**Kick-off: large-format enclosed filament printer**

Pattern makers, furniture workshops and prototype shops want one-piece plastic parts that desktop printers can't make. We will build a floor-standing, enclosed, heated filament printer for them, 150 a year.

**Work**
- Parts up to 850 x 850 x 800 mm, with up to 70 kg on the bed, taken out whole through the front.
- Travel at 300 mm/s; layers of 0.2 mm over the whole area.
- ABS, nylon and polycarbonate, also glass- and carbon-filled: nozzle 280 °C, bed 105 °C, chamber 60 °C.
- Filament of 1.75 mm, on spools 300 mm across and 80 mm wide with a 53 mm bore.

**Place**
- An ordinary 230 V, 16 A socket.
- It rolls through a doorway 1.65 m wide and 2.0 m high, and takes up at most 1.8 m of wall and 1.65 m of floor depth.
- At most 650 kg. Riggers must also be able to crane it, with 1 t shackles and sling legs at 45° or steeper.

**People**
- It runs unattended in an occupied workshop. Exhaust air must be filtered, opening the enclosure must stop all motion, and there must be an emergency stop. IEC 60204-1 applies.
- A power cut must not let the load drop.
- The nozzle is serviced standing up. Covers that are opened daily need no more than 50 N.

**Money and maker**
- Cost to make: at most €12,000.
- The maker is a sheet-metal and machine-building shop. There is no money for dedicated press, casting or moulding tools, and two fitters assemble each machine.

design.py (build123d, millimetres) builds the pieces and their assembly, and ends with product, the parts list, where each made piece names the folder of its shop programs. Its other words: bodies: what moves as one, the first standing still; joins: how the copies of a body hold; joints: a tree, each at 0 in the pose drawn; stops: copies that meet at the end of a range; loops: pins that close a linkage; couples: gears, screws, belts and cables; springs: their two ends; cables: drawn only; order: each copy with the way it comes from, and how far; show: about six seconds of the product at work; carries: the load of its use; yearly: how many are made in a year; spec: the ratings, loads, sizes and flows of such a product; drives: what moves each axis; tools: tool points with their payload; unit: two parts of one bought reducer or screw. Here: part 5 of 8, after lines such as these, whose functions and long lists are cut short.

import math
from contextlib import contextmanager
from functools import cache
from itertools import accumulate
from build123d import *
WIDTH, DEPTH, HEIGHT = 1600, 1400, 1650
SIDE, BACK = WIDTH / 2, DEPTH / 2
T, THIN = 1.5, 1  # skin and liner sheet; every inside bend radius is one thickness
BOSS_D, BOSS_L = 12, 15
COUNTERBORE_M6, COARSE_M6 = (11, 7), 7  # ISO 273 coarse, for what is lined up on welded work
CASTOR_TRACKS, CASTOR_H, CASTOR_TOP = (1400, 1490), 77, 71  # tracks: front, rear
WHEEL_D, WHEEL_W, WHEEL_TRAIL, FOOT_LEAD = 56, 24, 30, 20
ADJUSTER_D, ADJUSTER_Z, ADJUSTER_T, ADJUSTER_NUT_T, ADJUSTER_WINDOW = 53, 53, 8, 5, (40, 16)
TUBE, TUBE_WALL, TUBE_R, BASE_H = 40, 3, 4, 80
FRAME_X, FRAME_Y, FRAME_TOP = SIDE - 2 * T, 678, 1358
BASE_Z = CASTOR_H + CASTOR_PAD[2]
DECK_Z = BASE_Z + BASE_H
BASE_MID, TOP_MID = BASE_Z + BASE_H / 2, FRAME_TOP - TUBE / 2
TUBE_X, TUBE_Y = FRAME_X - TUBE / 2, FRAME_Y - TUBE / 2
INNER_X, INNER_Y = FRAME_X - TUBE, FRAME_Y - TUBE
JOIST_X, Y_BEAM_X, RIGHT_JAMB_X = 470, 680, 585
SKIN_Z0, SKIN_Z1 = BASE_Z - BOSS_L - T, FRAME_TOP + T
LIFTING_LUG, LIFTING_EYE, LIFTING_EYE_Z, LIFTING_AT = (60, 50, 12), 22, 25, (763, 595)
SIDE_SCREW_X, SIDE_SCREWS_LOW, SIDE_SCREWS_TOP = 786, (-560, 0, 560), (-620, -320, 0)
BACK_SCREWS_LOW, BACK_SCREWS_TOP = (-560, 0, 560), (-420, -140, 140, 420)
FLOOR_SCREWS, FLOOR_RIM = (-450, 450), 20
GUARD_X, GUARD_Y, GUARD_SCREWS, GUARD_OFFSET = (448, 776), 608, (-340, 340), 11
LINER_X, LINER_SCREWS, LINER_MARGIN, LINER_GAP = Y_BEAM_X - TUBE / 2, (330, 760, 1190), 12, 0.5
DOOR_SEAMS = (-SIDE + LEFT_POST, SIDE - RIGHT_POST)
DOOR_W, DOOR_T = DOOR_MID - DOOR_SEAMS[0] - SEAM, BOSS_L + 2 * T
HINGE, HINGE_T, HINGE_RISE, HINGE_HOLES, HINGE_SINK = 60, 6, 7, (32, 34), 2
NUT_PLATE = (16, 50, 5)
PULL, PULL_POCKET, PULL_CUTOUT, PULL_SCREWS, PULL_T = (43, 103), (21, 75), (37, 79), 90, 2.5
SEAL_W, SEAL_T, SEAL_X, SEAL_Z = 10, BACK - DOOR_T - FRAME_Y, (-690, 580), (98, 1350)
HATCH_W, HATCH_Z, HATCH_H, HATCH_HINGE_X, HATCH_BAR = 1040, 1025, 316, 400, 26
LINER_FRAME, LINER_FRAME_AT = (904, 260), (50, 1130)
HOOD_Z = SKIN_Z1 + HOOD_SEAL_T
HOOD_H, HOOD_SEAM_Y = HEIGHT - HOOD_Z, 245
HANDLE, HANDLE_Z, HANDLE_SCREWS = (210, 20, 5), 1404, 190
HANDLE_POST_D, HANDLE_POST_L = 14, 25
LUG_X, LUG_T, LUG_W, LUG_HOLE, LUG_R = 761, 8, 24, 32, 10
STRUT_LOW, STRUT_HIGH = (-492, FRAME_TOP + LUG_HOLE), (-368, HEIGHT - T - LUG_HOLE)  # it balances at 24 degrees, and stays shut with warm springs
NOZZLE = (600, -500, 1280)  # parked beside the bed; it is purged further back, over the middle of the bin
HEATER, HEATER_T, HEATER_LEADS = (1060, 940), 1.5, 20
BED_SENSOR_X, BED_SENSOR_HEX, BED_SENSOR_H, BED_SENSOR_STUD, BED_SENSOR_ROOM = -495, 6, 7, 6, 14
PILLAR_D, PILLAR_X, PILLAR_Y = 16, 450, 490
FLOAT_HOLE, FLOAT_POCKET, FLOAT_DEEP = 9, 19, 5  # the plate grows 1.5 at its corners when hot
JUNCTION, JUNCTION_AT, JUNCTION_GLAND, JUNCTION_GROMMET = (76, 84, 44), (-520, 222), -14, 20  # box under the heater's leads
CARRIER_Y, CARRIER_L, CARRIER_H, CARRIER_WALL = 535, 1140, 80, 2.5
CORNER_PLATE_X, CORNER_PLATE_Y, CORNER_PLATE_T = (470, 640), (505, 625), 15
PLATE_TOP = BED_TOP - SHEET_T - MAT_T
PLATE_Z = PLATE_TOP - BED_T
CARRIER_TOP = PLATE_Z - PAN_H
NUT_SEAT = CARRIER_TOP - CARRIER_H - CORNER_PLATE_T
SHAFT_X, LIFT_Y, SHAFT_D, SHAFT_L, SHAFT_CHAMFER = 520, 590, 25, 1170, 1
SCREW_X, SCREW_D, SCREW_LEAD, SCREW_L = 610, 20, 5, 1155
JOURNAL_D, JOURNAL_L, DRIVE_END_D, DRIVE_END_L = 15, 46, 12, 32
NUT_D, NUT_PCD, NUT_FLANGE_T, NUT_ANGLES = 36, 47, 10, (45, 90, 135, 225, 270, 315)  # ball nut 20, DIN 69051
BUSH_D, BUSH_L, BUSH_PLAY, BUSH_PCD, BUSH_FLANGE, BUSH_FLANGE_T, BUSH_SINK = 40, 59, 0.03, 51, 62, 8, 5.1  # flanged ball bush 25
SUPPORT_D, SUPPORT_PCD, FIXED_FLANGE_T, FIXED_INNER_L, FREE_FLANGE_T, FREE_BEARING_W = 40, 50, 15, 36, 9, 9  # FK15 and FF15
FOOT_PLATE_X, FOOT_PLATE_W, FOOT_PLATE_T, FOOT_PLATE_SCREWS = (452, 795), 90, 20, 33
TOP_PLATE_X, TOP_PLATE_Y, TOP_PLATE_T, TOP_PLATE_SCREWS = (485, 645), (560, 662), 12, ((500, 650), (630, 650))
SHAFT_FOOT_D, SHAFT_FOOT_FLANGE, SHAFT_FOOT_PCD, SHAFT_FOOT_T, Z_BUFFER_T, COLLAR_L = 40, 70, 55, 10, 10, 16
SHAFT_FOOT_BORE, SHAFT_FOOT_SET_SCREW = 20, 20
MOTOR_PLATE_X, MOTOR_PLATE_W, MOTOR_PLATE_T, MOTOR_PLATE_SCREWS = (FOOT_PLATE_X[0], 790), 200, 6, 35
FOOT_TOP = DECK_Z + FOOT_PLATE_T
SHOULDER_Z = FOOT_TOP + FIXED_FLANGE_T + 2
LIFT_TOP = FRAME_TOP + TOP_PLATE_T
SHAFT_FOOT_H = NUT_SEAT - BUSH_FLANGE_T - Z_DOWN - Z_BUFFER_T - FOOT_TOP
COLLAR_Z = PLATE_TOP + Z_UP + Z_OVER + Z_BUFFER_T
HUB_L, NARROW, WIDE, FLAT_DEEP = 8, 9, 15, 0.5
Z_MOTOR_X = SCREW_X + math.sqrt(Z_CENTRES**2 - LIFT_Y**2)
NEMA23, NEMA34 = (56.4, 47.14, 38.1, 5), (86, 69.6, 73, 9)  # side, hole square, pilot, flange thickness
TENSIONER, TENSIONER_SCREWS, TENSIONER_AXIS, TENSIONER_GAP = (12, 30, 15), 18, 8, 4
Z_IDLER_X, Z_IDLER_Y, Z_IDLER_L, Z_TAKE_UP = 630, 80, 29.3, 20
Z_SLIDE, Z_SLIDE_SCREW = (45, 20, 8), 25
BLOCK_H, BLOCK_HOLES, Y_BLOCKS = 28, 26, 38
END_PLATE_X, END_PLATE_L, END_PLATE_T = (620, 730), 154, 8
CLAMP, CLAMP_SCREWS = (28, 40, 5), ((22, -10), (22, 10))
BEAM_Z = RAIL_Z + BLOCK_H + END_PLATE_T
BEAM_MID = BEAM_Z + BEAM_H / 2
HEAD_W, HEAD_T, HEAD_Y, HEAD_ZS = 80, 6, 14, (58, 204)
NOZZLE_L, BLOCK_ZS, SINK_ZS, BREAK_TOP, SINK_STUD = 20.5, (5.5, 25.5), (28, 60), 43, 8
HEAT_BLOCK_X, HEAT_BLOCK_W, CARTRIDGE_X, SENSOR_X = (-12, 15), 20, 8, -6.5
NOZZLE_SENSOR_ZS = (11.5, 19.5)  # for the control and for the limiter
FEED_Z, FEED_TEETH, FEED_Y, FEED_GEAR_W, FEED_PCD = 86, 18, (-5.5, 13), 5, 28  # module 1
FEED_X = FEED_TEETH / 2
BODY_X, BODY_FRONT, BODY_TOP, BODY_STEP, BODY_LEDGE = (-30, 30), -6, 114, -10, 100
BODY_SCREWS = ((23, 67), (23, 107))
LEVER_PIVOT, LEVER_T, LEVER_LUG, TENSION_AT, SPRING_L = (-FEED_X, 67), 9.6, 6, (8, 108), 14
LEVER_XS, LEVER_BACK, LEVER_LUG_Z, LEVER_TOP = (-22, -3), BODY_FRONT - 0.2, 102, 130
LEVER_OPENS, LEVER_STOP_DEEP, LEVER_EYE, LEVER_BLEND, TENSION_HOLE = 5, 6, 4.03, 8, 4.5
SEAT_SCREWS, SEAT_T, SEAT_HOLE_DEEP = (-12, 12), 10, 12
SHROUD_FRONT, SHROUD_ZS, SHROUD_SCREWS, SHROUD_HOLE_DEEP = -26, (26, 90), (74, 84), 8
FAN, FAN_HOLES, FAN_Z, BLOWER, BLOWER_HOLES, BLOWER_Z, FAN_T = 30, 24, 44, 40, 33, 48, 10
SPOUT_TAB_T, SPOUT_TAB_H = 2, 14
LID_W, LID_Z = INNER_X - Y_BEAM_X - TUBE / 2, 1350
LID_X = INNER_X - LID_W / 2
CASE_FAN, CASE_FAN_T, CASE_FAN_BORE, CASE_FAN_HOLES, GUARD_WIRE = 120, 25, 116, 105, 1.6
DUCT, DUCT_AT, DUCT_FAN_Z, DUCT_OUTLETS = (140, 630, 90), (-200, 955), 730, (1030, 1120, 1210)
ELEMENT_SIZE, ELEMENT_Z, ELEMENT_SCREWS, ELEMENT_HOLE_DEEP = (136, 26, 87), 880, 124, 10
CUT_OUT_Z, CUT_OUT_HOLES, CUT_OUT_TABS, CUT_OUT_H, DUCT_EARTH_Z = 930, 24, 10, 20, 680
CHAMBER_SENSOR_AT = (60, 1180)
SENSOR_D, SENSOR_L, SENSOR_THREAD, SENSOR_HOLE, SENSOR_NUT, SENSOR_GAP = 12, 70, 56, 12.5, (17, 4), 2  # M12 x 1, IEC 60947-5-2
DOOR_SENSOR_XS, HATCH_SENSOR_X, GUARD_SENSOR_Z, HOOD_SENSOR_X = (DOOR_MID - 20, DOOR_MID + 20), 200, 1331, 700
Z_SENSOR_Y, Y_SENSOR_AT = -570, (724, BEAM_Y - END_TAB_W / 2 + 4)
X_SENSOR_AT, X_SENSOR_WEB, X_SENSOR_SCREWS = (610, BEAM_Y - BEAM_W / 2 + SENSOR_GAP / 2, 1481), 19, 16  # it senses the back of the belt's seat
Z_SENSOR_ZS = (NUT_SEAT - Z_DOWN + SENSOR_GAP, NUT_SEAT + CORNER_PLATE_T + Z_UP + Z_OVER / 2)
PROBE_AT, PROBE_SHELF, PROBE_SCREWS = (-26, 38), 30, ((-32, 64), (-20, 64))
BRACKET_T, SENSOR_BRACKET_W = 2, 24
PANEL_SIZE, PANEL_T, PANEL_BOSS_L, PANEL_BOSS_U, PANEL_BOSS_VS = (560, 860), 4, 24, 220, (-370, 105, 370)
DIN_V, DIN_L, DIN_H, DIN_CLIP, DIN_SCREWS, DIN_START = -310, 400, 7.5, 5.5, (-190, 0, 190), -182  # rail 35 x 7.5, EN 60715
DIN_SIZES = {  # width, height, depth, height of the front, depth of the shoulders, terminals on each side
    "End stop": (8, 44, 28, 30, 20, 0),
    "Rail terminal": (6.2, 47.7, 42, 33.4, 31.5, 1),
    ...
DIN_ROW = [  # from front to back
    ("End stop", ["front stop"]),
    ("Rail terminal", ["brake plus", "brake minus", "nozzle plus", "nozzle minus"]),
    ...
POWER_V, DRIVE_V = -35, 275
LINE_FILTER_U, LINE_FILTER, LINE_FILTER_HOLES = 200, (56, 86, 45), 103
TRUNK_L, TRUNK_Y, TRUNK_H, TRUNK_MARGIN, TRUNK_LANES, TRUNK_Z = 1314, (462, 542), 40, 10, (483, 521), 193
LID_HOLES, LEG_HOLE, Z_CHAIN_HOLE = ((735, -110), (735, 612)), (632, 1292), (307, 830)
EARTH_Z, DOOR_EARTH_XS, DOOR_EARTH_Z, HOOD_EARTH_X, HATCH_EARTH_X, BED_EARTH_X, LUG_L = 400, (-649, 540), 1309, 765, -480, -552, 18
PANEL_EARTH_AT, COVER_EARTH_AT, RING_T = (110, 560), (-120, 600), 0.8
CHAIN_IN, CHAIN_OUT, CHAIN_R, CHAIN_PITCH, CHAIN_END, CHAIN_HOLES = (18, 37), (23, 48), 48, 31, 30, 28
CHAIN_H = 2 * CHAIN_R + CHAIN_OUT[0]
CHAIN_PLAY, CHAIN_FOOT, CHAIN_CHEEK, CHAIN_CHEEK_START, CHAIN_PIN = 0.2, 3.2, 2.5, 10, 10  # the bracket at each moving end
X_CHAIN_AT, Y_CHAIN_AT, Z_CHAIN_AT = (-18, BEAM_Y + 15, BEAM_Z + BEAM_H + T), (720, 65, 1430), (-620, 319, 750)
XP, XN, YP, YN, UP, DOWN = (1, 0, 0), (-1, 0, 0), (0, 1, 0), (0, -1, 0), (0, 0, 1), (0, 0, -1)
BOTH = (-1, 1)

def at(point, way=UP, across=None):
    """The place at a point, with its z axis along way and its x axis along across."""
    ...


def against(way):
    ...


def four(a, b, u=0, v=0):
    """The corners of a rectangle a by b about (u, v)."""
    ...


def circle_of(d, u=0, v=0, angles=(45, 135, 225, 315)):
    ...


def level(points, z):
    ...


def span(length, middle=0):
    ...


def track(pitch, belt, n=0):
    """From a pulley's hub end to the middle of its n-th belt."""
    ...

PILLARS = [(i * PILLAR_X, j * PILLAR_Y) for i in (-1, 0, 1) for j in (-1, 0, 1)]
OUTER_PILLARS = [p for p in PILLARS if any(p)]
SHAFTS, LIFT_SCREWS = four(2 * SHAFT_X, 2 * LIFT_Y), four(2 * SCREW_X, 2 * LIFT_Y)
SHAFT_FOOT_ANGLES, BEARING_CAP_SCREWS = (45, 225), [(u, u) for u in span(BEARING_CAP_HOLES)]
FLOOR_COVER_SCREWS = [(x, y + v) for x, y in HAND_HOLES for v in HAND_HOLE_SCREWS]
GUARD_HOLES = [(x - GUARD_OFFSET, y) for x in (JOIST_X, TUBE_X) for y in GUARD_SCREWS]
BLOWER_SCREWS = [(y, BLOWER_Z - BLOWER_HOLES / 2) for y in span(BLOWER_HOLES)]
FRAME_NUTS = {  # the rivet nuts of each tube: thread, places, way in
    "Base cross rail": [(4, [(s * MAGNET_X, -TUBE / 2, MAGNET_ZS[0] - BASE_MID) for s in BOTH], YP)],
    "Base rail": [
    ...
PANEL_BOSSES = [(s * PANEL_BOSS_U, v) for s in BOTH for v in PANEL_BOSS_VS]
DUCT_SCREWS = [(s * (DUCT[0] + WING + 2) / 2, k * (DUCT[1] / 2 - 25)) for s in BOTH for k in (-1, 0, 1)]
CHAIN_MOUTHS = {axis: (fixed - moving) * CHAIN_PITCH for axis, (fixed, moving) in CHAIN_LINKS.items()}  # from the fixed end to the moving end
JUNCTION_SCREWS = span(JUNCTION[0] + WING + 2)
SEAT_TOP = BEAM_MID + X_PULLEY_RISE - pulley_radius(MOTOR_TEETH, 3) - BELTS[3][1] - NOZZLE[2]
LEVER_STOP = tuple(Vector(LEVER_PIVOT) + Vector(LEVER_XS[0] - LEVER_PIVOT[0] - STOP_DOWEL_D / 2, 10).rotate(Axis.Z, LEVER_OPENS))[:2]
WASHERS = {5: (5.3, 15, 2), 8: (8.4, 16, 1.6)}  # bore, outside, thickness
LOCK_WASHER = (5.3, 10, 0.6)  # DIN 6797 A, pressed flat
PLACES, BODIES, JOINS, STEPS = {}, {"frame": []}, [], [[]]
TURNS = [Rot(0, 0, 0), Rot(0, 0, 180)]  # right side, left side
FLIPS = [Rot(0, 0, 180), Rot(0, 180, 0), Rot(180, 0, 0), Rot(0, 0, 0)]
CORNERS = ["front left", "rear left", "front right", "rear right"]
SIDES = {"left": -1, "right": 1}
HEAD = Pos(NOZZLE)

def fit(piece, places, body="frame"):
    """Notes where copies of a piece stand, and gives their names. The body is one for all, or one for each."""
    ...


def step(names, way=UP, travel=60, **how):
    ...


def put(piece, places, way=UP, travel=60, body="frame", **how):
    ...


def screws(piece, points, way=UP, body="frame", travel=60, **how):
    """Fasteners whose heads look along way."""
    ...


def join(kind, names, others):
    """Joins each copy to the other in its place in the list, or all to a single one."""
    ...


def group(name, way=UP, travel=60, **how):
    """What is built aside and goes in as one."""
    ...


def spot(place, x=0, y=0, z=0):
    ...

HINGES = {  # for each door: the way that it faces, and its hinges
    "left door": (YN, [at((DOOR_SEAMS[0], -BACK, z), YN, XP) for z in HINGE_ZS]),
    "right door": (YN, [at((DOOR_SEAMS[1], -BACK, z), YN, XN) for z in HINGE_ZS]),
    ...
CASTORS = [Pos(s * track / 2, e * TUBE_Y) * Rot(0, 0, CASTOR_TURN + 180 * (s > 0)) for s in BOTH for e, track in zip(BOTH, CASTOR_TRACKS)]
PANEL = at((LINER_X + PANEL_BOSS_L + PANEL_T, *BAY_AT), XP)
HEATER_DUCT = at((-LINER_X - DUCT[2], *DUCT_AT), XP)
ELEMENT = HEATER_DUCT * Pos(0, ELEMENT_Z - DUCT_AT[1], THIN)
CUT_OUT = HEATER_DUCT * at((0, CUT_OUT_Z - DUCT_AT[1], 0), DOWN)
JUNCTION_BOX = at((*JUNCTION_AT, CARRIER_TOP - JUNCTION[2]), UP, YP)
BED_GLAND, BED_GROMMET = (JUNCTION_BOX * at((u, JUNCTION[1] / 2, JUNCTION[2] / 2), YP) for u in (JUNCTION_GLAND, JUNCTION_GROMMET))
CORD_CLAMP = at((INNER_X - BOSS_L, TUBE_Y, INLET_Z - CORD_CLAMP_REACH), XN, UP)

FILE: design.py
CHAINS = {"X": at(X_CHAIN_AT, UP, XN), "Y": at(Y_CHAIN_AT, UP, YP), "Z": at(Z_CHAIN_AT, YN, DOWN)}
CHAIN_ENDS = {axis: (body, CHAINS[axis] * Pos(CHAIN_MOUTHS[axis], 0, CHAIN_H)) for axis, body in zip(CHAINS, ("head", "gantry", "bed"))}
SENSORS = {  # each at its face, with its body along z
    "left door": at((DOOR_SENSOR_XS[0], -FRAME_Y - SENSOR_GAP, GUARD_SENSOR_Z), YP),
    "right door": at((DOOR_SENSOR_XS[1], -FRAME_Y - SENSOR_GAP, GUARD_SENSOR_Z), YP),
    "hood": at((HOOD_SENSOR_X, -TUBE_Y, HOOD_Z - SENSOR_GAP), DOWN),
    "hatch": at((HATCH_SENSOR_X, FRAME_Y + SENSOR_GAP, GUARD_SENSOR_Z), YN),
    "x home": at(X_SENSOR_AT, YP),
    "y home": at((*Y_SENSOR_AT, BEAM_Z - END_PLATE_T - SENSOR_GAP / 2), DOWN),  # half the gap on aluminium
    "z bottom": at((CORNER_PLATE_X[1] + SENSOR_GAP, Z_SENSOR_Y, Z_SENSOR_ZS[0]), XP),
    "z top": at((CORNER_PLATE_X[1] + SENSOR_GAP, Z_SENSOR_Y, Z_SENSOR_ZS[1]), XP),
    "probe": HEAD * Pos(*PROBE_AT, SENSOR_GAP),
    "chamber sensor": at((THIN - LINER_X, *CHAMBER_SENSOR_AT), XN),
}
EARTHS = {  # the body, and the bare seat of the ring terminal, whose wire leaves along x
    "frame": ("frame", at((INNER_X - BOSS_L, TUBE_Y, EARTH_Z), XN, DOWN)),
    "left jamb": ("frame", at((BOSS_L - LINER_X, 3 - TUBE_Y, DOOR_EARTH_Z - 150), XP, DOWN)),
    "right jamb": ("frame", at((RIGHT_JAMB_X - TUBE / 2 - BOSS_L, 3 - TUBE_Y, DOOR_EARTH_Z - 150), XN, DOWN)),
    "back liner": ("frame", at((HATCH_EARTH_X, FRAME_Y - BOSS_L, HATCH_Z - 45), YN, XP)),
    "hood middle": ("frame", at((HOOD_EARTH_X, 70 - HOOD_SEAM_Y, HEIGHT - T - BOSS_L), DOWN, YN)),
    "duct": ("frame", HEATER_DUCT * at((0, DUCT_EARTH_Z - DUCT_AT[1], 0), DOWN, YN)),
    "line filter": ("frame", PANEL * at((LINE_FILTER_U, POWER_V, LINE_FILTER[2]), UP, YN)),
    "right panel": ("frame", at((SIDE - T, *PANEL_EARTH_AT), XN, DOWN)),
    "cover": ("frame", at((SIDE, *COVER_EARTH_AT), XN, DOWN)),
    "hood": ("hood", at((HOOD_EARTH_X, -70 - HOOD_SEAM_Y, HEIGHT - T - BOSS_L), DOWN, YP)),
    "hatch": ("hatch", at((HATCH_EARTH_X + 160, BACK - DOOR_T - BOSS_L, HATCH_Z + 16), YN, XN)),
    "bed": ("bed", at((BED_EARTH_X, JUNCTION_AT[1], PLATE_Z), DOWN)),
    **{side + " door": (side + " door", at((x, DOOR_T + BOSS_L - BACK, DOOR_EARTH_Z), YP, DOWN)) for side, x in zip(SIDES, DOOR_EARTH_XS)},
}
DIN_PIECES = {name: piece for piece, names in DIN_ROW for name in names}
DIN_US = {name: DIN_START + end - DIN_SIZES[DIN_PIECES[name]][0] / 2 for name, end in zip(DIN_PIECES, accumulate(DIN_SIZES[piece][0] for piece in DIN_PIECES.values()))}


def nut_plates(door, side, sheet):
    """Welds tapped plates behind the fixed (-1) or the moving (1) leaves of a door's hinges."""
    way, places = HINGES[door]
    join("weld", put("Nut plate", [p * Pos(side * HINGE_HOLES[0] / 2, 0, -T - NUT_PLATE[2]) for p in places], against(way), 12, door if side > 0 else "frame"), sheet)


def hang(door, unit="Hinge", screw="Button screw M5x12", holes=HINGE_HOLES, head=HINGE_T - HINGE_SINK):
    way, places = HINGES[door]
    for place in places:
        step(fit(unit + " fixed leaf", [place]) + fit(unit + " moving leaf", [place], door), way)
    for side, body in ((-1, "frame"), (1, door)):
        screws(screw, [spot(p, side * holes[0] / 2, y, head) for p in places for y in span(holes[1])], way, body)


def fit_pull(point, way, body):
    place = at(point, way)
    put("Flush pull", [place], way, 30, body)
    screws("Countersunk screw M3x8", [spot(place, 0, y, PULL_T) for y in span(PULL_SCREWS)], way, body)
    screws("Nut M3", [spot(place, 0, y, -T) for y in span(PULL_SCREWS)], against(way), body)


def fit_handle(piece, point, way, body):
    place = at(point, way)
    screws("Handle post", [spot(place, x) for x in span(HANDLE_SCREWS)], way, body)
    put(piece, [place * Pos(0, 0, HANDLE_POST_L)], way, body=body)
    screws("Button screw M5x40", [spot(place, x, 0, HANDLE_POST_L + HANDLE[2]) for x in span(HANDLE_SCREWS)], way, body)


def fit_magnets(points, way, screw="Countersunk screw M4x16"):
    screws("Pot magnet", points, way)
    screws(screw, [spot(at(p, way), z=SEAL_T) for p in points], way)


def fit_motor(piece, place, body, way, frame, screw, on="frame", turn=0):
    """A motor comes from way and is screwed through its flange."""
    step(fit(piece, [place], on) + fit(piece + " shaft", [place * Rot(0, 0, turn)], body), way)
    screws(screw, [spot(place, x, y, -frame[3]) for x, y in four(frame[1], frame[1])], way, on, 150)


def fit_pulley(piece, place, body, way, flat, set_screw=4):
    """A pulley and the set screw that bears on its shaft's flat."""
    length = {4: 5, 5: 6}[set_screw]
    put(piece, [place], way, 45, body)
    out = tuple(round(v) for v in Plane(place).x_dir)
    put(f"Set screw M{set_screw}x{length}", [at(spot(place, flat + length, 0, HUB_L / 2), out)], out, 30, body)


def fit_bearing(point, way, housing):
    outer, inner = fit("Bearing outer ring", [at(point, against(way))]), fit("Bearing inner ring", [at(point, against(way))], "y shaft")
    step(outer + inner, way, 20)
    join("press", outer, housing)
    join("press", inner, ["Y shaft-1"])  # both rings are push fits, H7 and h6, held by shoulder and cap
    screws("Bearing cap", [point], way, travel=20)
    screws("Button screw M3x6", [spot(at(point, way), u, v, T) for u, v in BEARING_CAP_SCREWS], way)


def way_of(place):
    return tuple(round(v) for v in Plane(place).z_dir)


def fit_tensioner(piece, place, screw, body="frame"):
    """Gives the place of its take-up screw's seat, on the block's +x face."""
    put(piece, [place], way_of(place), 30, body)
    screws(screw, [spot(place, 0, y, TENSIONER[2]) for y in span(TENSIONER_SCREWS)], way_of(place), body)
    return place * at((TENSIONER[0] / 2, 0, TENSIONER_AXIS), XP)


def fit_sensor(name, wall, body="frame", piece="Proximity switch"):
    """Clamps a sensor between two nuts in a wall, which begins and ends so far from its place."""
    place = SENSORS[name]
    put(piece, [place], way_of(place), 25, body)
    put("Sensor nut", [place * Pos(0, 0, wall[0] - SENSOR_NUT[1])], against(way_of(place)), max(wall[0] - SENSOR_NUT[1], 10), body)
    put("Sensor nut", [place * Pos(0, 0, wall[1])], way_of(place), SENSOR_L - wall[1], body)


def fit_guard_sensor(name, depth):
    place = SENSORS[name]
    put("Guard sensor", [place], way_of(place))
    put("Sensor nut", [place * Pos(0, 0, depth)], way_of(place))


def earth_boss(name, sheet):
    body, place = EARTHS[name]
    join("weld", put("Weld boss", [place * Pos(0, 0, -BOSS_L)], way_of(place), 20, body), sheet)


def earth_lug(name, held_by="Earth screw"):
    body, place = EARTHS[name]
    put("Ring terminal", [place], way_of(place), 15, body)
    screws(held_by, [spot(place, z=RING_T)], way_of(place), body, 15)


def earth_stud(name):
    """A screw from outside, through a bare spot of the sheet."""
    place = EARTHS[name][1]
    screws("Button screw M5x10", [spot(place, z=-T)], against(way_of(place)))
    earth_lug(name, "Lock washer")
    screws("Nut M5", [spot(place, z=RING_T + LOCK_WASHER[2])], way_of(place), travel=15)


def bonding_screws(piece, points, way=UP):
    """Under the first lies a toothed washer, which bites through the paint and earths the panel to the frame."""
    screws("Lock washer", points[:1], way)
    screws(piece, [spot(at(points[0], way), z=LOCK_WASHER[2]), *points[1:]], way)


def rivet_nuts():
    """They are set when the frame has been coated; those of the lift are drilled from a jig after welding."""
    for piece, rows in FRAME_NUTS.items():
        for k, place in enumerate(PLACES[piece], 1):
            for d, points, way in rows[:1] if (piece, k) == ("Top side rail", 2) else rows:  # the left rail carries no chain tray
                out = way_of(place * at((0, 0, 0), against(way)))
                join("crimp", screws(f"Rivet nut M{d}", [spot(place, *p) for p in points], out, travel=20), [f"{piece}-{k}"])


def clips(points, way, along, sheet, body="frame"):
    join("glue", put("Cable clip", [at(p, way, along) for p in points], way, 15, body), [sheet])


def fit_chain(axis, way, body="frame"):
    """Gives the places of the two screws at its fixed end."""
    mover, end = CHAIN_ENDS[axis]
    step(fit(axis + " drag chain", [CHAINS[axis]], body) + fit(axis + " chain end", [end], mover), way, 30)
    return [spot(CHAINS[axis], CHAIN_END / 2, y, (CHAIN_OUT[0] - CHAIN_IN[0]) / 2) for y in span(CHAIN_HOLES)]


def fasten_chain(axis):
    """Screws a chain's moving end to the bracket that pulls it."""
    body, end = CHAIN_ENDS[axis]
    for piece, z, way in (("Countersunk screw M4x10", CHAIN_PLAY, against(way_of(end))), ("Nut M4", CHAIN_FOOT + BRACKET_T, way_of(end))):
        screws(piece, [spot(end, CHAIN_END / 2, y, z) for y in span(CHAIN_HOLES)], way, body, 15)


def build_frame():
    front = put("Base cross rail", [Pos(0, -TUBE_Y, BASE_MID)])
    rails = put("Base rail", [t * Pos(x, 0, BASE_MID) for x in (TUBE_X, JOIST_X) for t in TURNS], YP)
    rear = put("Base cross rail", [Pos(0, TUBE_Y, BASE_MID) * TURNS[1]], YP)
    uprights = put("Corner upright", [Pos(x, y, BASE_Z) for x, y in four(2 * TUBE_X, 2 * TUBE_Y)])
    join("weld", put("Upright cap", [Pos(x, y, FRAME_TOP - TUBE_WALL) for x, y in four(2 * TUBE_X, 2 * TUBE_Y)]), uprights)
    jambs = put("Jamb", [Pos(x, s * TUBE_Y, DECK_Z) * t for x in (-Y_BEAM_X, RIGHT_JAMB_X) for s, t in zip(BOTH, TURNS)])
    top = put("Top front rail", [TURNS[1] * Pos(0, TUBE_Y, TOP_MID)]) + put("Top rear rail", [Pos(0, TUBE_Y, TOP_MID)])
    top_sides = put("Top side rail", [t * Pos(TUBE_X, 0, TOP_MID) for t in TURNS])
    beams = put("Y beam", [t * Pos(Y_BEAM_X, 0, TOP_MID) for t in TURNS])
    for k in range(2):
        join("weld", rails[2:] + uprights[k::2] + jambs[k::2], [(front + rear)[k]])
        join("weld", beams + uprights[k::2] + jambs[k::2], [top[k]])
        join("weld", rails[:2] + top_sides, uprights[k::2][::-1])
    join("weld", put("Rail pad", [Pos(s * Y_BEAM_X, 0, FRAME_TOP) for s in (1, -1)]), beams)
    join("weld", put("Castor pad", [Pos(spot(place, z=CASTOR_H)) for place in CASTORS], DOWN), front + rear)
    join("weld", put("Weld boss", [Pos(s * SIDE_SCREW_X, y, BASE_Z - BOSS_L) for y in SIDE_SCREWS_LOW for s in (1, -1)], DOWN), rails[:2])
    join("weld", put("Weld boss", [Pos(x, TUBE_Y, BASE_Z - BOSS_L) for x in BACK_SCREWS_LOW], DOWN), rear)
    join("weld", put("Strut lug", [at((s * (LUG_X + LUG_T / 2), *STRUT_LOW), XP) for s in (1, -1)]), top_sides)
    join("weld", put("Lifting lug", [at((s * LIFTING_AT[0], e * LIFTING_AT[1], FRAME_TOP), XP) for e in BOTH for s in (1, -1)]), top_sides)
    for k, (piece, s) in enumerate((("Right bay lid", 1), ("Left bay lid", -1))):
        join("weld", [beams[k], top_sides[k]], put(piece, [Pos(s * LID_X, 0, LID_Z)]))
    wall = put("Back liner", [Pos(0, FRAME_Y)], YP)
    join("weld", rear + jambs[1::2] + top[1:], wall)
    for name, sheet in (("frame", uprights[3:]), ("left jamb", jambs[:1]), ("right jamb", jambs[2:3]), ("back liner", wall)):
        earth_boss(name, sheet)
        earth_lug(name)
    join("weld", put("Weld boss", [CORD_CLAMP * Pos(0, 0, -BOSS_L)], XN, 20), uprights[3:])
    for piece, x, door, upright in zip(("Left post", "Control post"), DOOR_SEAMS, ("left door", "right door"), uprights[::2]):
        with group(piece.lower(), YN):
            sheet = put(piece, [Pos(x, -BACK, SKIN_Z0)])
            nut_plates(door, -1, sheet)
        join("weld", [upright, front[0], top[0]], sheet)
    rivet_nuts()
    for corner, place in zip(CORNERS, CASTORS):
        swivel = corner + " castor"
        step(
            fit("Castor plate", [Pos(spot(place))])
            + fit("Castor body", [place], swivel)
            + fit("Castor foot", [place * Pos(-FOOT_LEAD, 0)], swivel)
            + fit("Castor thumbwheel", [place * Pos(-FOOT_LEAD, 0, ADJUSTER_Z)], swivel)
            + fit("Castor nut", [place * Pos(-FOOT_LEAD, 0, ADJUSTER_Z - ADJUSTER_NUT_T)], swivel)
            + fit("Castor axle", [place * at((WHEEL_TRAIL, 0, WHEEL_D / 2), YP)], swivel)
            + fit("Castor wheel", [place * at((WHEEL_TRAIL, 0, WHEEL_D / 2), YP)], corner + " wheel"),
            DOWN,
        )


def build_lift():
    lid = spot(SENSORS["y home"])[2] - LID_Z
    fit_sensor("y home", (lid - T, lid))
    with group("floor", path=[[0, 0, 40], [-WIDTH - 50, 0, 0]]):
        sheet = put("Floor", [Pos(0, 0, DECK_Z + T)])
        join("press", screws("Clinch nut", level(FLOOR_COVER_SCREWS, DECK_Z), DOWN), sheet)
    for corner, (x, y) in zip(CORNERS, LIFT_SCREWS):
        base, body = Pos(x, y) * TURNS[x < 0], corner + " screw"
        put("Foot plate", [base * Pos(0, 0, DECK_Z)])
        screws("Cap screw M6x25", [spot(base, u - SCREW_X, s * FOOT_PLATE_SCREWS, FOOT_TOP - COUNTERBORE_M6[1]) for u in (JOIST_X, TUBE_X) for s in BOTH])
        support = at((x, y, SHOULDER_Z - FIXED_INNER_L), DOWN)
        step(fit("Fixed support", [support]) + fit("Fixed support inner", [support], body))
        screws("Cap screw M5x25", level(circle_of(SUPPORT_PCD, x, y), FOOT_TOP + FIXED_FLANGE_T))
        put("Ball screw", [base * Pos(0, 0, SHOULDER_Z) * TURNS[1]], UP, 1300, body)
        put("Lock nut", [support], DOWN, 100, body)
    put("Shaft foot", [Pos(x, y, FOOT_TOP) * TURNS[x < 0] for x, y in SHAFTS])
    screws("Cap screw M6x20", [p for x, y in SHAFTS for p in level(circle_of(SHAFT_FOOT_PCD, x, y, SHAFT_FOOT_ANGLES), FOOT_TOP + SHAFT_FOOT_T)])
    join("glue", put("Z buffer", [Pos(x, y, FOOT_TOP + SHAFT_FOOT_H) for x, y in SHAFTS]), [f"Shaft foot-{k}" for k in range(1, 5)])
    for (side, s), x, fit_out in zip(SIDES.items(), (-Y_BEAM_X, RIGHT_JAMB_X), (build_heater, build_right_wall)):
        with group(side + " liner", (s, 0, 0), 300):
            put(side.title() + " liner", [Pos(s * LINER_X + THIN * (s < 0), 0, DECK_Z)])
            screws("Liner grommet", [(s * LINER_X, y, TRUNK_Z) for y in TRUNK_LANES], (s, 0, 0))
            fit_out()
        for e in BOTH:
            screws("Button screw M5x12", [(x, e * (INNER_Y - THIN), z) for z in LINER_SCREWS], (0, -e, 0))
        for rail, ys in ((JOIST_X, FLOOR_SCREWS[:-1]), (TUBE_X, FLOOR_SCREWS)):
            screws("Button screw M5x12", [(s * rail, y, DECK_Z + T) for y in ys])
    put("Cable trunk", [Pos(0, 0, DECK_Z + T)])
    screws("Button screw M5x16", [(s * JOIST_X, FLOOR_SCREWS[-1], DECK_Z + 2 * T) for s in BOTH])
    put("Ball nut", [Pos(x, y, NUT_SEAT) * TURNS[y < 0] for x, y in LIFT_SCREWS], UP, 1000, "bed")  # each nipple looks along the open side of the bed
    build_bed()
    for s in BOTH:
        holes = [p for e in BOTH for p in circle_of(NUT_PCD, s * SCREW_X, e * LIFT_Y, NUT_ANGLES)]
        screws("Cap screw M6x20", level(holes, NUT_SEAT - NUT_FLANGE_T), DOWN, "bed", path=[[0, 0, -40], [-s * 300, 0, 0], [0, -DEPTH, 0]])
    put("Guide shaft", [Pos(x, y, LIFT_TOP - SHAFT_L) for x, y in SHAFTS], UP, 1200)
    buffers = put("Z buffer", [Pos(x, y, COLLAR_Z - Z_BUFFER_T) for x, y in SHAFTS], UP, 120)
    join("glue", buffers, put("Stop collar", [Pos(x, y, COLLAR_Z) * TURNS[x < 0] for x, y in SHAFTS], UP, 120))
    put("Top plate", [Pos(0, 0, FRAME_TOP + TOP_PLATE_T / 2) * f * Pos(SCREW_X, LIFT_Y) for f in FLIPS])
    screws("Cap screw M6x25", [p for x, y in TOP_PLATE_SCREWS for p in level(four(2 * x, 2 * y), LIFT_TOP)])
    for s in BOTH:
        heights = (FOOT_TOP + SHAFT_FOOT_H - SHAFT_FOOT_SET_SCREW, COLLAR_Z + COLLAR_L / 2)
        screws("Set screw M6x8", [(s * (SHAFT_X - SHAFT_D / 2 - 8), e * LIFT_Y, z) for e in BOTH for z in heights], (-s, 0, 0))
        screws("Set screw M6x8", [(e * SHAFT_X, s * (LIFT_Y - SHAFT_D / 2 - 8), FRAME_TOP + TOP_PLATE_T / 2) for e in BOTH], (0, -s, 0))
    for k, (corner, (x, y)) in enumerate(zip(CORNERS, LIFT_SCREWS), 1):
        bearing = join("press", fit("Free support bearing", [Pos(x, y, SHOULDER_Z + SCREW_L + FREE_BEARING_W / 2)], corner + " screw"), [f"Ball screw-{k}"])
        step(fit("Free support", [Pos(x, y, LIFT_TOP + 0.5)]) + bearing)
        join("snap", put("Circlip", [Pos(x, y, SHOULDER_Z + SCREW_L + FREE_BEARING_W)], body=corner + " screw"), [f"Ball screw-{k}"])
        screws("Cap screw M5x20", level(circle_of(SUPPORT_PCD, x, y), LIFT_TOP + FREE_FLANGE_T))
    face = DECK_Z + MOTOR_PLATE_T
    hub = SHOULDER_Z - JOURNAL_L - 0.5 + HUB_L
    for side, s in SIDES.items():
        base, inward, body = Pos(s * Z_MOTOR_X, 0) * TURNS[s < 0], (-s, 0, 0), side + " z motor"
        put("Z motor plate", [base * Pos(0, 0, DECK_Z)], (s, 0, 0), 400)
        for rail in (JOIST_X, TUBE_X):
            screws("Washer screw M6x20", [(s * rail, e * MOTOR_PLATE_SCREWS, face) for e in BOTH])
        fit_motor("Z motor", at((s * Z_MOTOR_X, 0, face), DOWN, inward), body, UP, NEMA34, "Cap screw M6x16")
        fit_pulley("Z motor pulley", at((s * Z_MOTOR_X, 0, hub), DOWN, inward), body, DOWN, 6, 5)
        for n, (end, e, way) in enumerate((("front", -1, UP), ("rear", 1, DOWN))):
            z = hub - track(5, NARROW, n)
            fit_pulley("Screw pulley", at((s * SCREW_X, e * LIFT_Y, z + e * track(5, NARROW)), way, inward), f"{end} {side} screw", DOWN, DRIVE_END_D / 2 - FLAT_DEEP, 5)
            x, y, under = s * Z_IDLER_X, e * Z_IDLER_Y, DECK_Z - Z_SLIDE[2]
            put("Z idler slide", [Pos(x, y, under) * TURNS[s < 0]], DOWN)
            screws("Washer screw M6x16", [(x - s * Z_SLIDE_SCREW, y, face)])
            put("Z idler", [at((x, y, z + e * track(5, NARROW)), way)], DOWN, body=f"{end} {side} z idler")
            screws("Shoulder screw 8x30", [(x, y, under)], DOWN)
            put("Z belt", [Pos(0, 0, z) * FLIPS[CORNERS.index(f"{end} {side}")] * Pos(Z_MOTOR_X, 0)], in_place="wound")
    put("Belt guard", [t * Pos(sum(GUARD_X) / 2, 0, BASE_Z - THIN) for t in TURNS], DOWN)
    screws("Button screw M5x12", [(s * x, y, BASE_Z - THIN) for s in BOTH for x, y in GUARD_HOLES], DOWN)


def build_heater():
    """On the left liner: the fan draws chamber air in low and blows it through the element and out under the nozzle's level."""
    y, holes = DUCT_AT[0], four(CASE_FAN_HOLES, CASE_FAN_HOLES, DUCT_AT[0], DUCT_FAN_Z)
    put("Case fan", [at((-LINER_X - CASE_FAN_T, y, DUCT_FAN_Z), XP)], XN)
    screws("Fan guard", [(THIN - LINER_X, y, DUCT_FAN_Z)], XP)
    screws("Button screw M4x35", [(THIN + GUARD_WIRE - LINER_X, *p) for p in holes], XP)
    screws("Nut M4", [(-LINER_X - CASE_FAN_T, *p) for p in holes], XN)
    with group("heater duct", XN, 100):
        duct = put("Heater duct", [HEATER_DUCT])
        join("press", screws("Clinch nut", [spot(HEATER_DUCT, u, v, DUCT[2] - THIN) for u, v in DUCT_SCREWS], XN), duct)
        screws("Liner grommet", [spot(HEATER_DUCT, DUCT[0] / 2, DUCT_EARTH_Z - DUCT_AT[1], DUCT[2] / 2)], YP)
        put("Cut-out", [CUT_OUT], XN)
        screws("Button screw M3x6", [spot(CUT_OUT, u, 0, 0.8) for u in span(CUT_OUT_HOLES)], XN)
        screws("Nut M3", [spot(CUT_OUT, u, 0, -THIN) for u in span(CUT_OUT_HOLES)], XP)
        earth_lug("duct")
        screws("Nut M5", [spot(EARTHS["duct"][1], z=-THIN)], XP)
        put("Heating element", [ELEMENT], XP, 110)
        screws("Button screw M4x8", [spot(ELEMENT, u, 0, -THIN) for u in span(ELEMENT_SCREWS)], XN)
    screws("Button screw M5x10", [spot(HEATER_DUCT, u, v, DUCT[2] + THIN) for u, v in DUCT_SCREWS], XP)
    screws("Liner grommet", [(-LINER_X, *Z_CHAIN_HOLE)], XN)
    fit_sensor("chamber sensor", (0, THIN), piece="Chamber sensor")


def build_right_wall():
    join("weld", put("Liner frame", [at((LINER_X - THIN, *LINER_FRAME_AT), XN)], XN), ["Right liner-1"])  # spot welds
    join("weld", screws("Plate boss", [spot(PANEL, u, v, -PANEL_T - PANEL_BOSS_L) for u, v in PANEL_BOSSES], XP), ["Right liner-1"])
    for s in BOTH:
        screws("Liner grommet", [(LEG_HOLE[0], s * INNER_Y, LEG_HOLE[1])], (0, s, 0))
    outside = LINER_X - CORNER_PLATE_X[1] - SENSOR_GAP
    for name in ("z bottom", "z top"):
        fit_sensor(name, (outside - THIN, outside))

def build_bed():
    with group("bed", UP, 1000):
        tubes = put("Carrier tube", [Pos(k * PILLAR_X, 0, CARRIER_TOP - CARRIER_H / 2) for k in (-1, 0, 1)], body="bed")
        join("weld", put("Weld boss", [Pos(p) for p in level(PILLARS, CARRIER_TOP - BOSS_L)], UP, 20, "bed"), sorted(tubes * 3))
        cross = put("Carrier cross tube", [Pos(0, s * CARRIER_Y, CARRIER_TOP - CARRIER_H / 2) for s in BOTH], body="bed")
        for name in cross:
            join("weld", tubes, [name])
        join("weld", put("Carrier corner", [Pos(0, 0, NUT_SEAT + CORNER_PLATE_T / 2) * f * Pos(SCREW_X, LIFT_Y) for f in FLIPS], DOWN, body="bed"), cross)
        join("weld", put("Bed chain bracket", [Pos(spot(CHAINS["Z"], CHAIN_MOUTHS["Z"], 0, CHAIN_H + CHAIN_FOOT))], XN, body="bed"), tubes[:1])
        put("Ball bush", [Pos(x, y, NUT_SEAT) for x, y in SHAFTS], DOWN, 70, "bed")
        screws("Cap screw M5x12", [p for x, y in SHAFTS for p in level(circle_of(BUSH_PCD, x, y), NUT_SEAT - BUSH_FLANGE_T + BUSH_SINK)], DOWN, "bed")
        tray = put("Bed pan", [Pos(0, 0, CARRIER_TOP)], body="bed")
        join("press", screws("Clinch nut", [spot(JUNCTION_BOX, u, 0, JUNCTION[2] + T) for u in JUNCTION_SCREWS], UP, "bed"), tray)
        join("glue", put("Bed insulation", [Pos(0, 0, CARRIER_TOP + T)], body="bed"), tray)
        put("Bed pillar", [Pos(0, 0, CARRIER_TOP + T)], body="bed")
        for piece in ("Spring guide", "Bed disc springs"):
            put(piece, [Pos(p) for p in level(OUTER_PILLARS, CARRIER_TOP + T)], body="bed")
        with group("hot plate"):
            plate = put("Bed plate", [Pos(0, 0, PLATE_Z)], body="bed")
            join("glue", put("Bed heater", [Pos(0, 0, PLATE_Z - HEATER_T)], DOWN, body="bed"), plate)
            earth_lug("bed")
            screws("Bed sensor", [(BED_SENSOR_X, JUNCTION_AT[1], PLATE_Z)], DOWN, "bed")
        screws("Countersunk screw M5x30", [(0, 0, PLATE_TOP)], UP, "bed")
        screws("Washer M5", level(OUTER_PILLARS, PLATE_TOP - FLOAT_DEEP), UP, "bed")
        screws("Button screw M5x30", level(OUTER_PILLARS, PLATE_TOP - FLOAT_DEEP + WASHERS[5][2]), UP, "bed")
        join("glue", put("Magnet mat", [Pos(0, 0, PLATE_TOP)], body="bed"), plate)
        with group("junction box", path=[[0, 0, -3], [0, 80, 0], [0, 0, -120]]):
            put("Junction box", [JUNCTION_BOX], body="bed")
            put("Bed gland", [BED_GLAND], XN, 20, "bed")
            screws("Gland nut", [spot(BED_GLAND, z=-T)], XP, "bed", 20)
            put("Small grommet", [BED_GROMMET], XN, 20, "bed")
        screws("Button screw M5x10", [spot(JUNCTION_BOX, u, 0, JUNCTION[2] - T) for u in JUNCTION_SCREWS], DOWN, "bed")


def build_head():
    on_head = lambda points: [spot(HEAD, *p) for p in points]
    rear, mid_block = HEAD_Y + HEAD_T, sum(BLOCK_ZS) / 2
    with group("head", path=[[0, -5, 0], [-250, 0, 0], [0, -70, 0], [0, 0, 300]]):
        put("Head plate", [HEAD], body="head")
        put("Probe bracket", [HEAD], YP, body="head")
        screws("Button screw M3x6", on_head([(x, rear + BRACKET_T, z) for x, z in PROBE_SCREWS]), YP, "head")
        fit_sensor("probe", (PROBE_SHELF - SENSOR_GAP, PROBE_SHELF + BRACKET_T - SENSOR_GAP), "head", "Bed probe")
        put("Belt seat", [HEAD * Pos(0, rear, SEAT_TOP)], YP, body="head")
        screws("Cap screw M4x12", on_head([(x, HEAD_Y, SEAT_TOP - SEAT_T / 2) for x in SEAT_SCREWS]), YN, "head")
        motor = HEAD * at((FEED_X, rear, FEED_Z), YN, XP)
        step(fit("Feed motor", [motor], "head") + fit("Feed motor shaft", [motor], "feed"), YP)
        screws("Countersunk screw M3x10", on_head([(x, HEAD_Y, z) for x, z in circle_of(FEED_PCD, FEED_X, FEED_Z)]), YN, "head")
        for body, x, turn, aside in (("feed", FEED_X, 0, []), ("feed idler", -FEED_X, 180 / FEED_TEETH, [[-3, 0, 0]])):
            place = HEAD * at((x, 0, FEED_Z), YP, XP)
            with group(body + " wheel", path=[*aside, [0, -30, 0]]):
                roller = put("Feed roller", [place], body=body)
                join("press", put("Feed gear", [place * Pos(0, 0, FEED_Y[1] - FEED_GEAR_W) * Rot(0, 0, turn)], YP, 10, body), roller)
        screws("Set screw M3x4", on_head([(FEED_X + 7.5, (FEED_Y[1] - FEED_GEAR_W) / 2, FEED_Z)]), XP, "feed")
        extruder = put("Extruder body", [HEAD], YN, 40, "head")
        join("press", screws("Stop dowel", on_head([(LEVER_STOP[0], BODY_FRONT + LEVER_STOP_DEEP, LEVER_STOP[1])]), YN, "head"), extruder)
        screws("Cap screw M4x25", on_head([(x, BODY_FRONT, z) for x, z in BODY_SCREWS]), YN, "head")
        screws("Push fitting", on_head([(0, 0, BODY_TOP)]), UP, "head")
        with group("lever", YN, 40):
            lever = put("Feed lever", [HEAD], body="feed lever")
            join("press", put("Idler pin", [HEAD * at((-FEED_X, LEVER_BACK, FEED_Z), YP)], YP, 20, "feed lever"), lever)
        screws("Shoulder screw 4x10", on_head([(LEVER_PIVOT[0], BODY_FRONT, LEVER_PIVOT[1])]), YN, "head")
        screws("Feed spring", on_head([(BODY_STEP - LEVER_LUG, *TENSION_AT)]), XN, "head")
        screws("Thumb screw", on_head([(BODY_STEP - LEVER_LUG - SPRING_L, *TENSION_AT)]), XN, "head")
        put("Filament guide", [HEAD], DOWN, 30, "head")
        with group("hot end", DOWN, 20):
            put("Heater block", [HEAD], body="head")
            put("Heater cartridge", [HEAD * at((CARTRIDGE_X, HEAT_BLOCK_W / 2, mid_block), YP)], YP, body="head")
            put("Nozzle sensor", [HEAD * at((SENSOR_X, HEAT_BLOCK_W / 2, z), YP) for z in NOZZLE_SENSOR_ZS], YP, body="head")
            screws("Set screw M3x4", on_head([(CARTRIDGE_X + 7, 0, mid_block)]), XP, "head")
            screws("Set screw M3x4", on_head([(SENSOR_X - 5.5, 0, z) for z in NOZZLE_SENSOR_ZS]), XN, "head")
            put("Nozzle", [HEAD], DOWN, body="head")
            put("Heat break", [HEAD], body="head")
            put("Heat sink", [HEAD], body="head")
        with group("fans", YN, 80):
            put("Fan bracket", [HEAD], body="head")
            put("Sink fan", [HEAD * at((0, SHROUD_FRONT, FAN_Z), YN)], YN, body="head")
            for piece, y, way in (("Button screw M3x16", SHROUD_FRONT - FAN_T, YN), ("Nut M3", SHROUD_FRONT + T, YP)):
                screws(piece, on_head([(x, y, z) for x, z in four(FAN_HOLES, FAN_HOLES, 0, FAN_Z)]), way, "head")
            for s, turn in zip((1, -1), TURNS):
                out, place = (s, 0, 0), HEAD * turn * at((HEAD_W / 2 + T, 0, BLOWER_Z), XP)
                put("Part blower", [place], out, body="head")
                put("Cooling duct", [HEAD * turn], out, body="head")
                screws("Button screw M3x16", on_head([(s * (HEAD_W / 2 + T + FAN_T + SPOUT_TAB_T), y, z) for y, z in BLOWER_SCREWS]), out, "head")
                screws("Nut M3", on_head([(s * HEAD_W / 2, y, z) for y, z in BLOWER_SCREWS]), against(out), "head", path=[[-s * 10, 0, 0], [0, 60, 0]])
        for s in BOTH:
            screws("Button screw M3x6", on_head([(s * (HEAD_W / 2 + T), HEAD_Y + HEAD_T / 2, z) for z in SHROUD_SCREWS]), (s, 0, 0), "head")
    screws("Cap screw M4x10", on_head([(x, HEAD_Y, z) for x, z in four(BLOCK_HOLES, BLOCK_HOLES, 0, BEAM_MID - NOZZLE[2])]), YN, "head")
    fit_clamp(HEAD * at((0, rear, SEAT_TOP), UP, YP), "head", path=[[0, 0, 10], [0, 20, 0], [0, 0, 100]])


def fit_clamp(place, body, **how):
    put("Belt clamp", [place], UP, 40, body, **how)
    screws("Cap screw M4x12", [spot(place, x, y, CLAMP[2]) for x, y in CLAMP_SCREWS], UP, body)
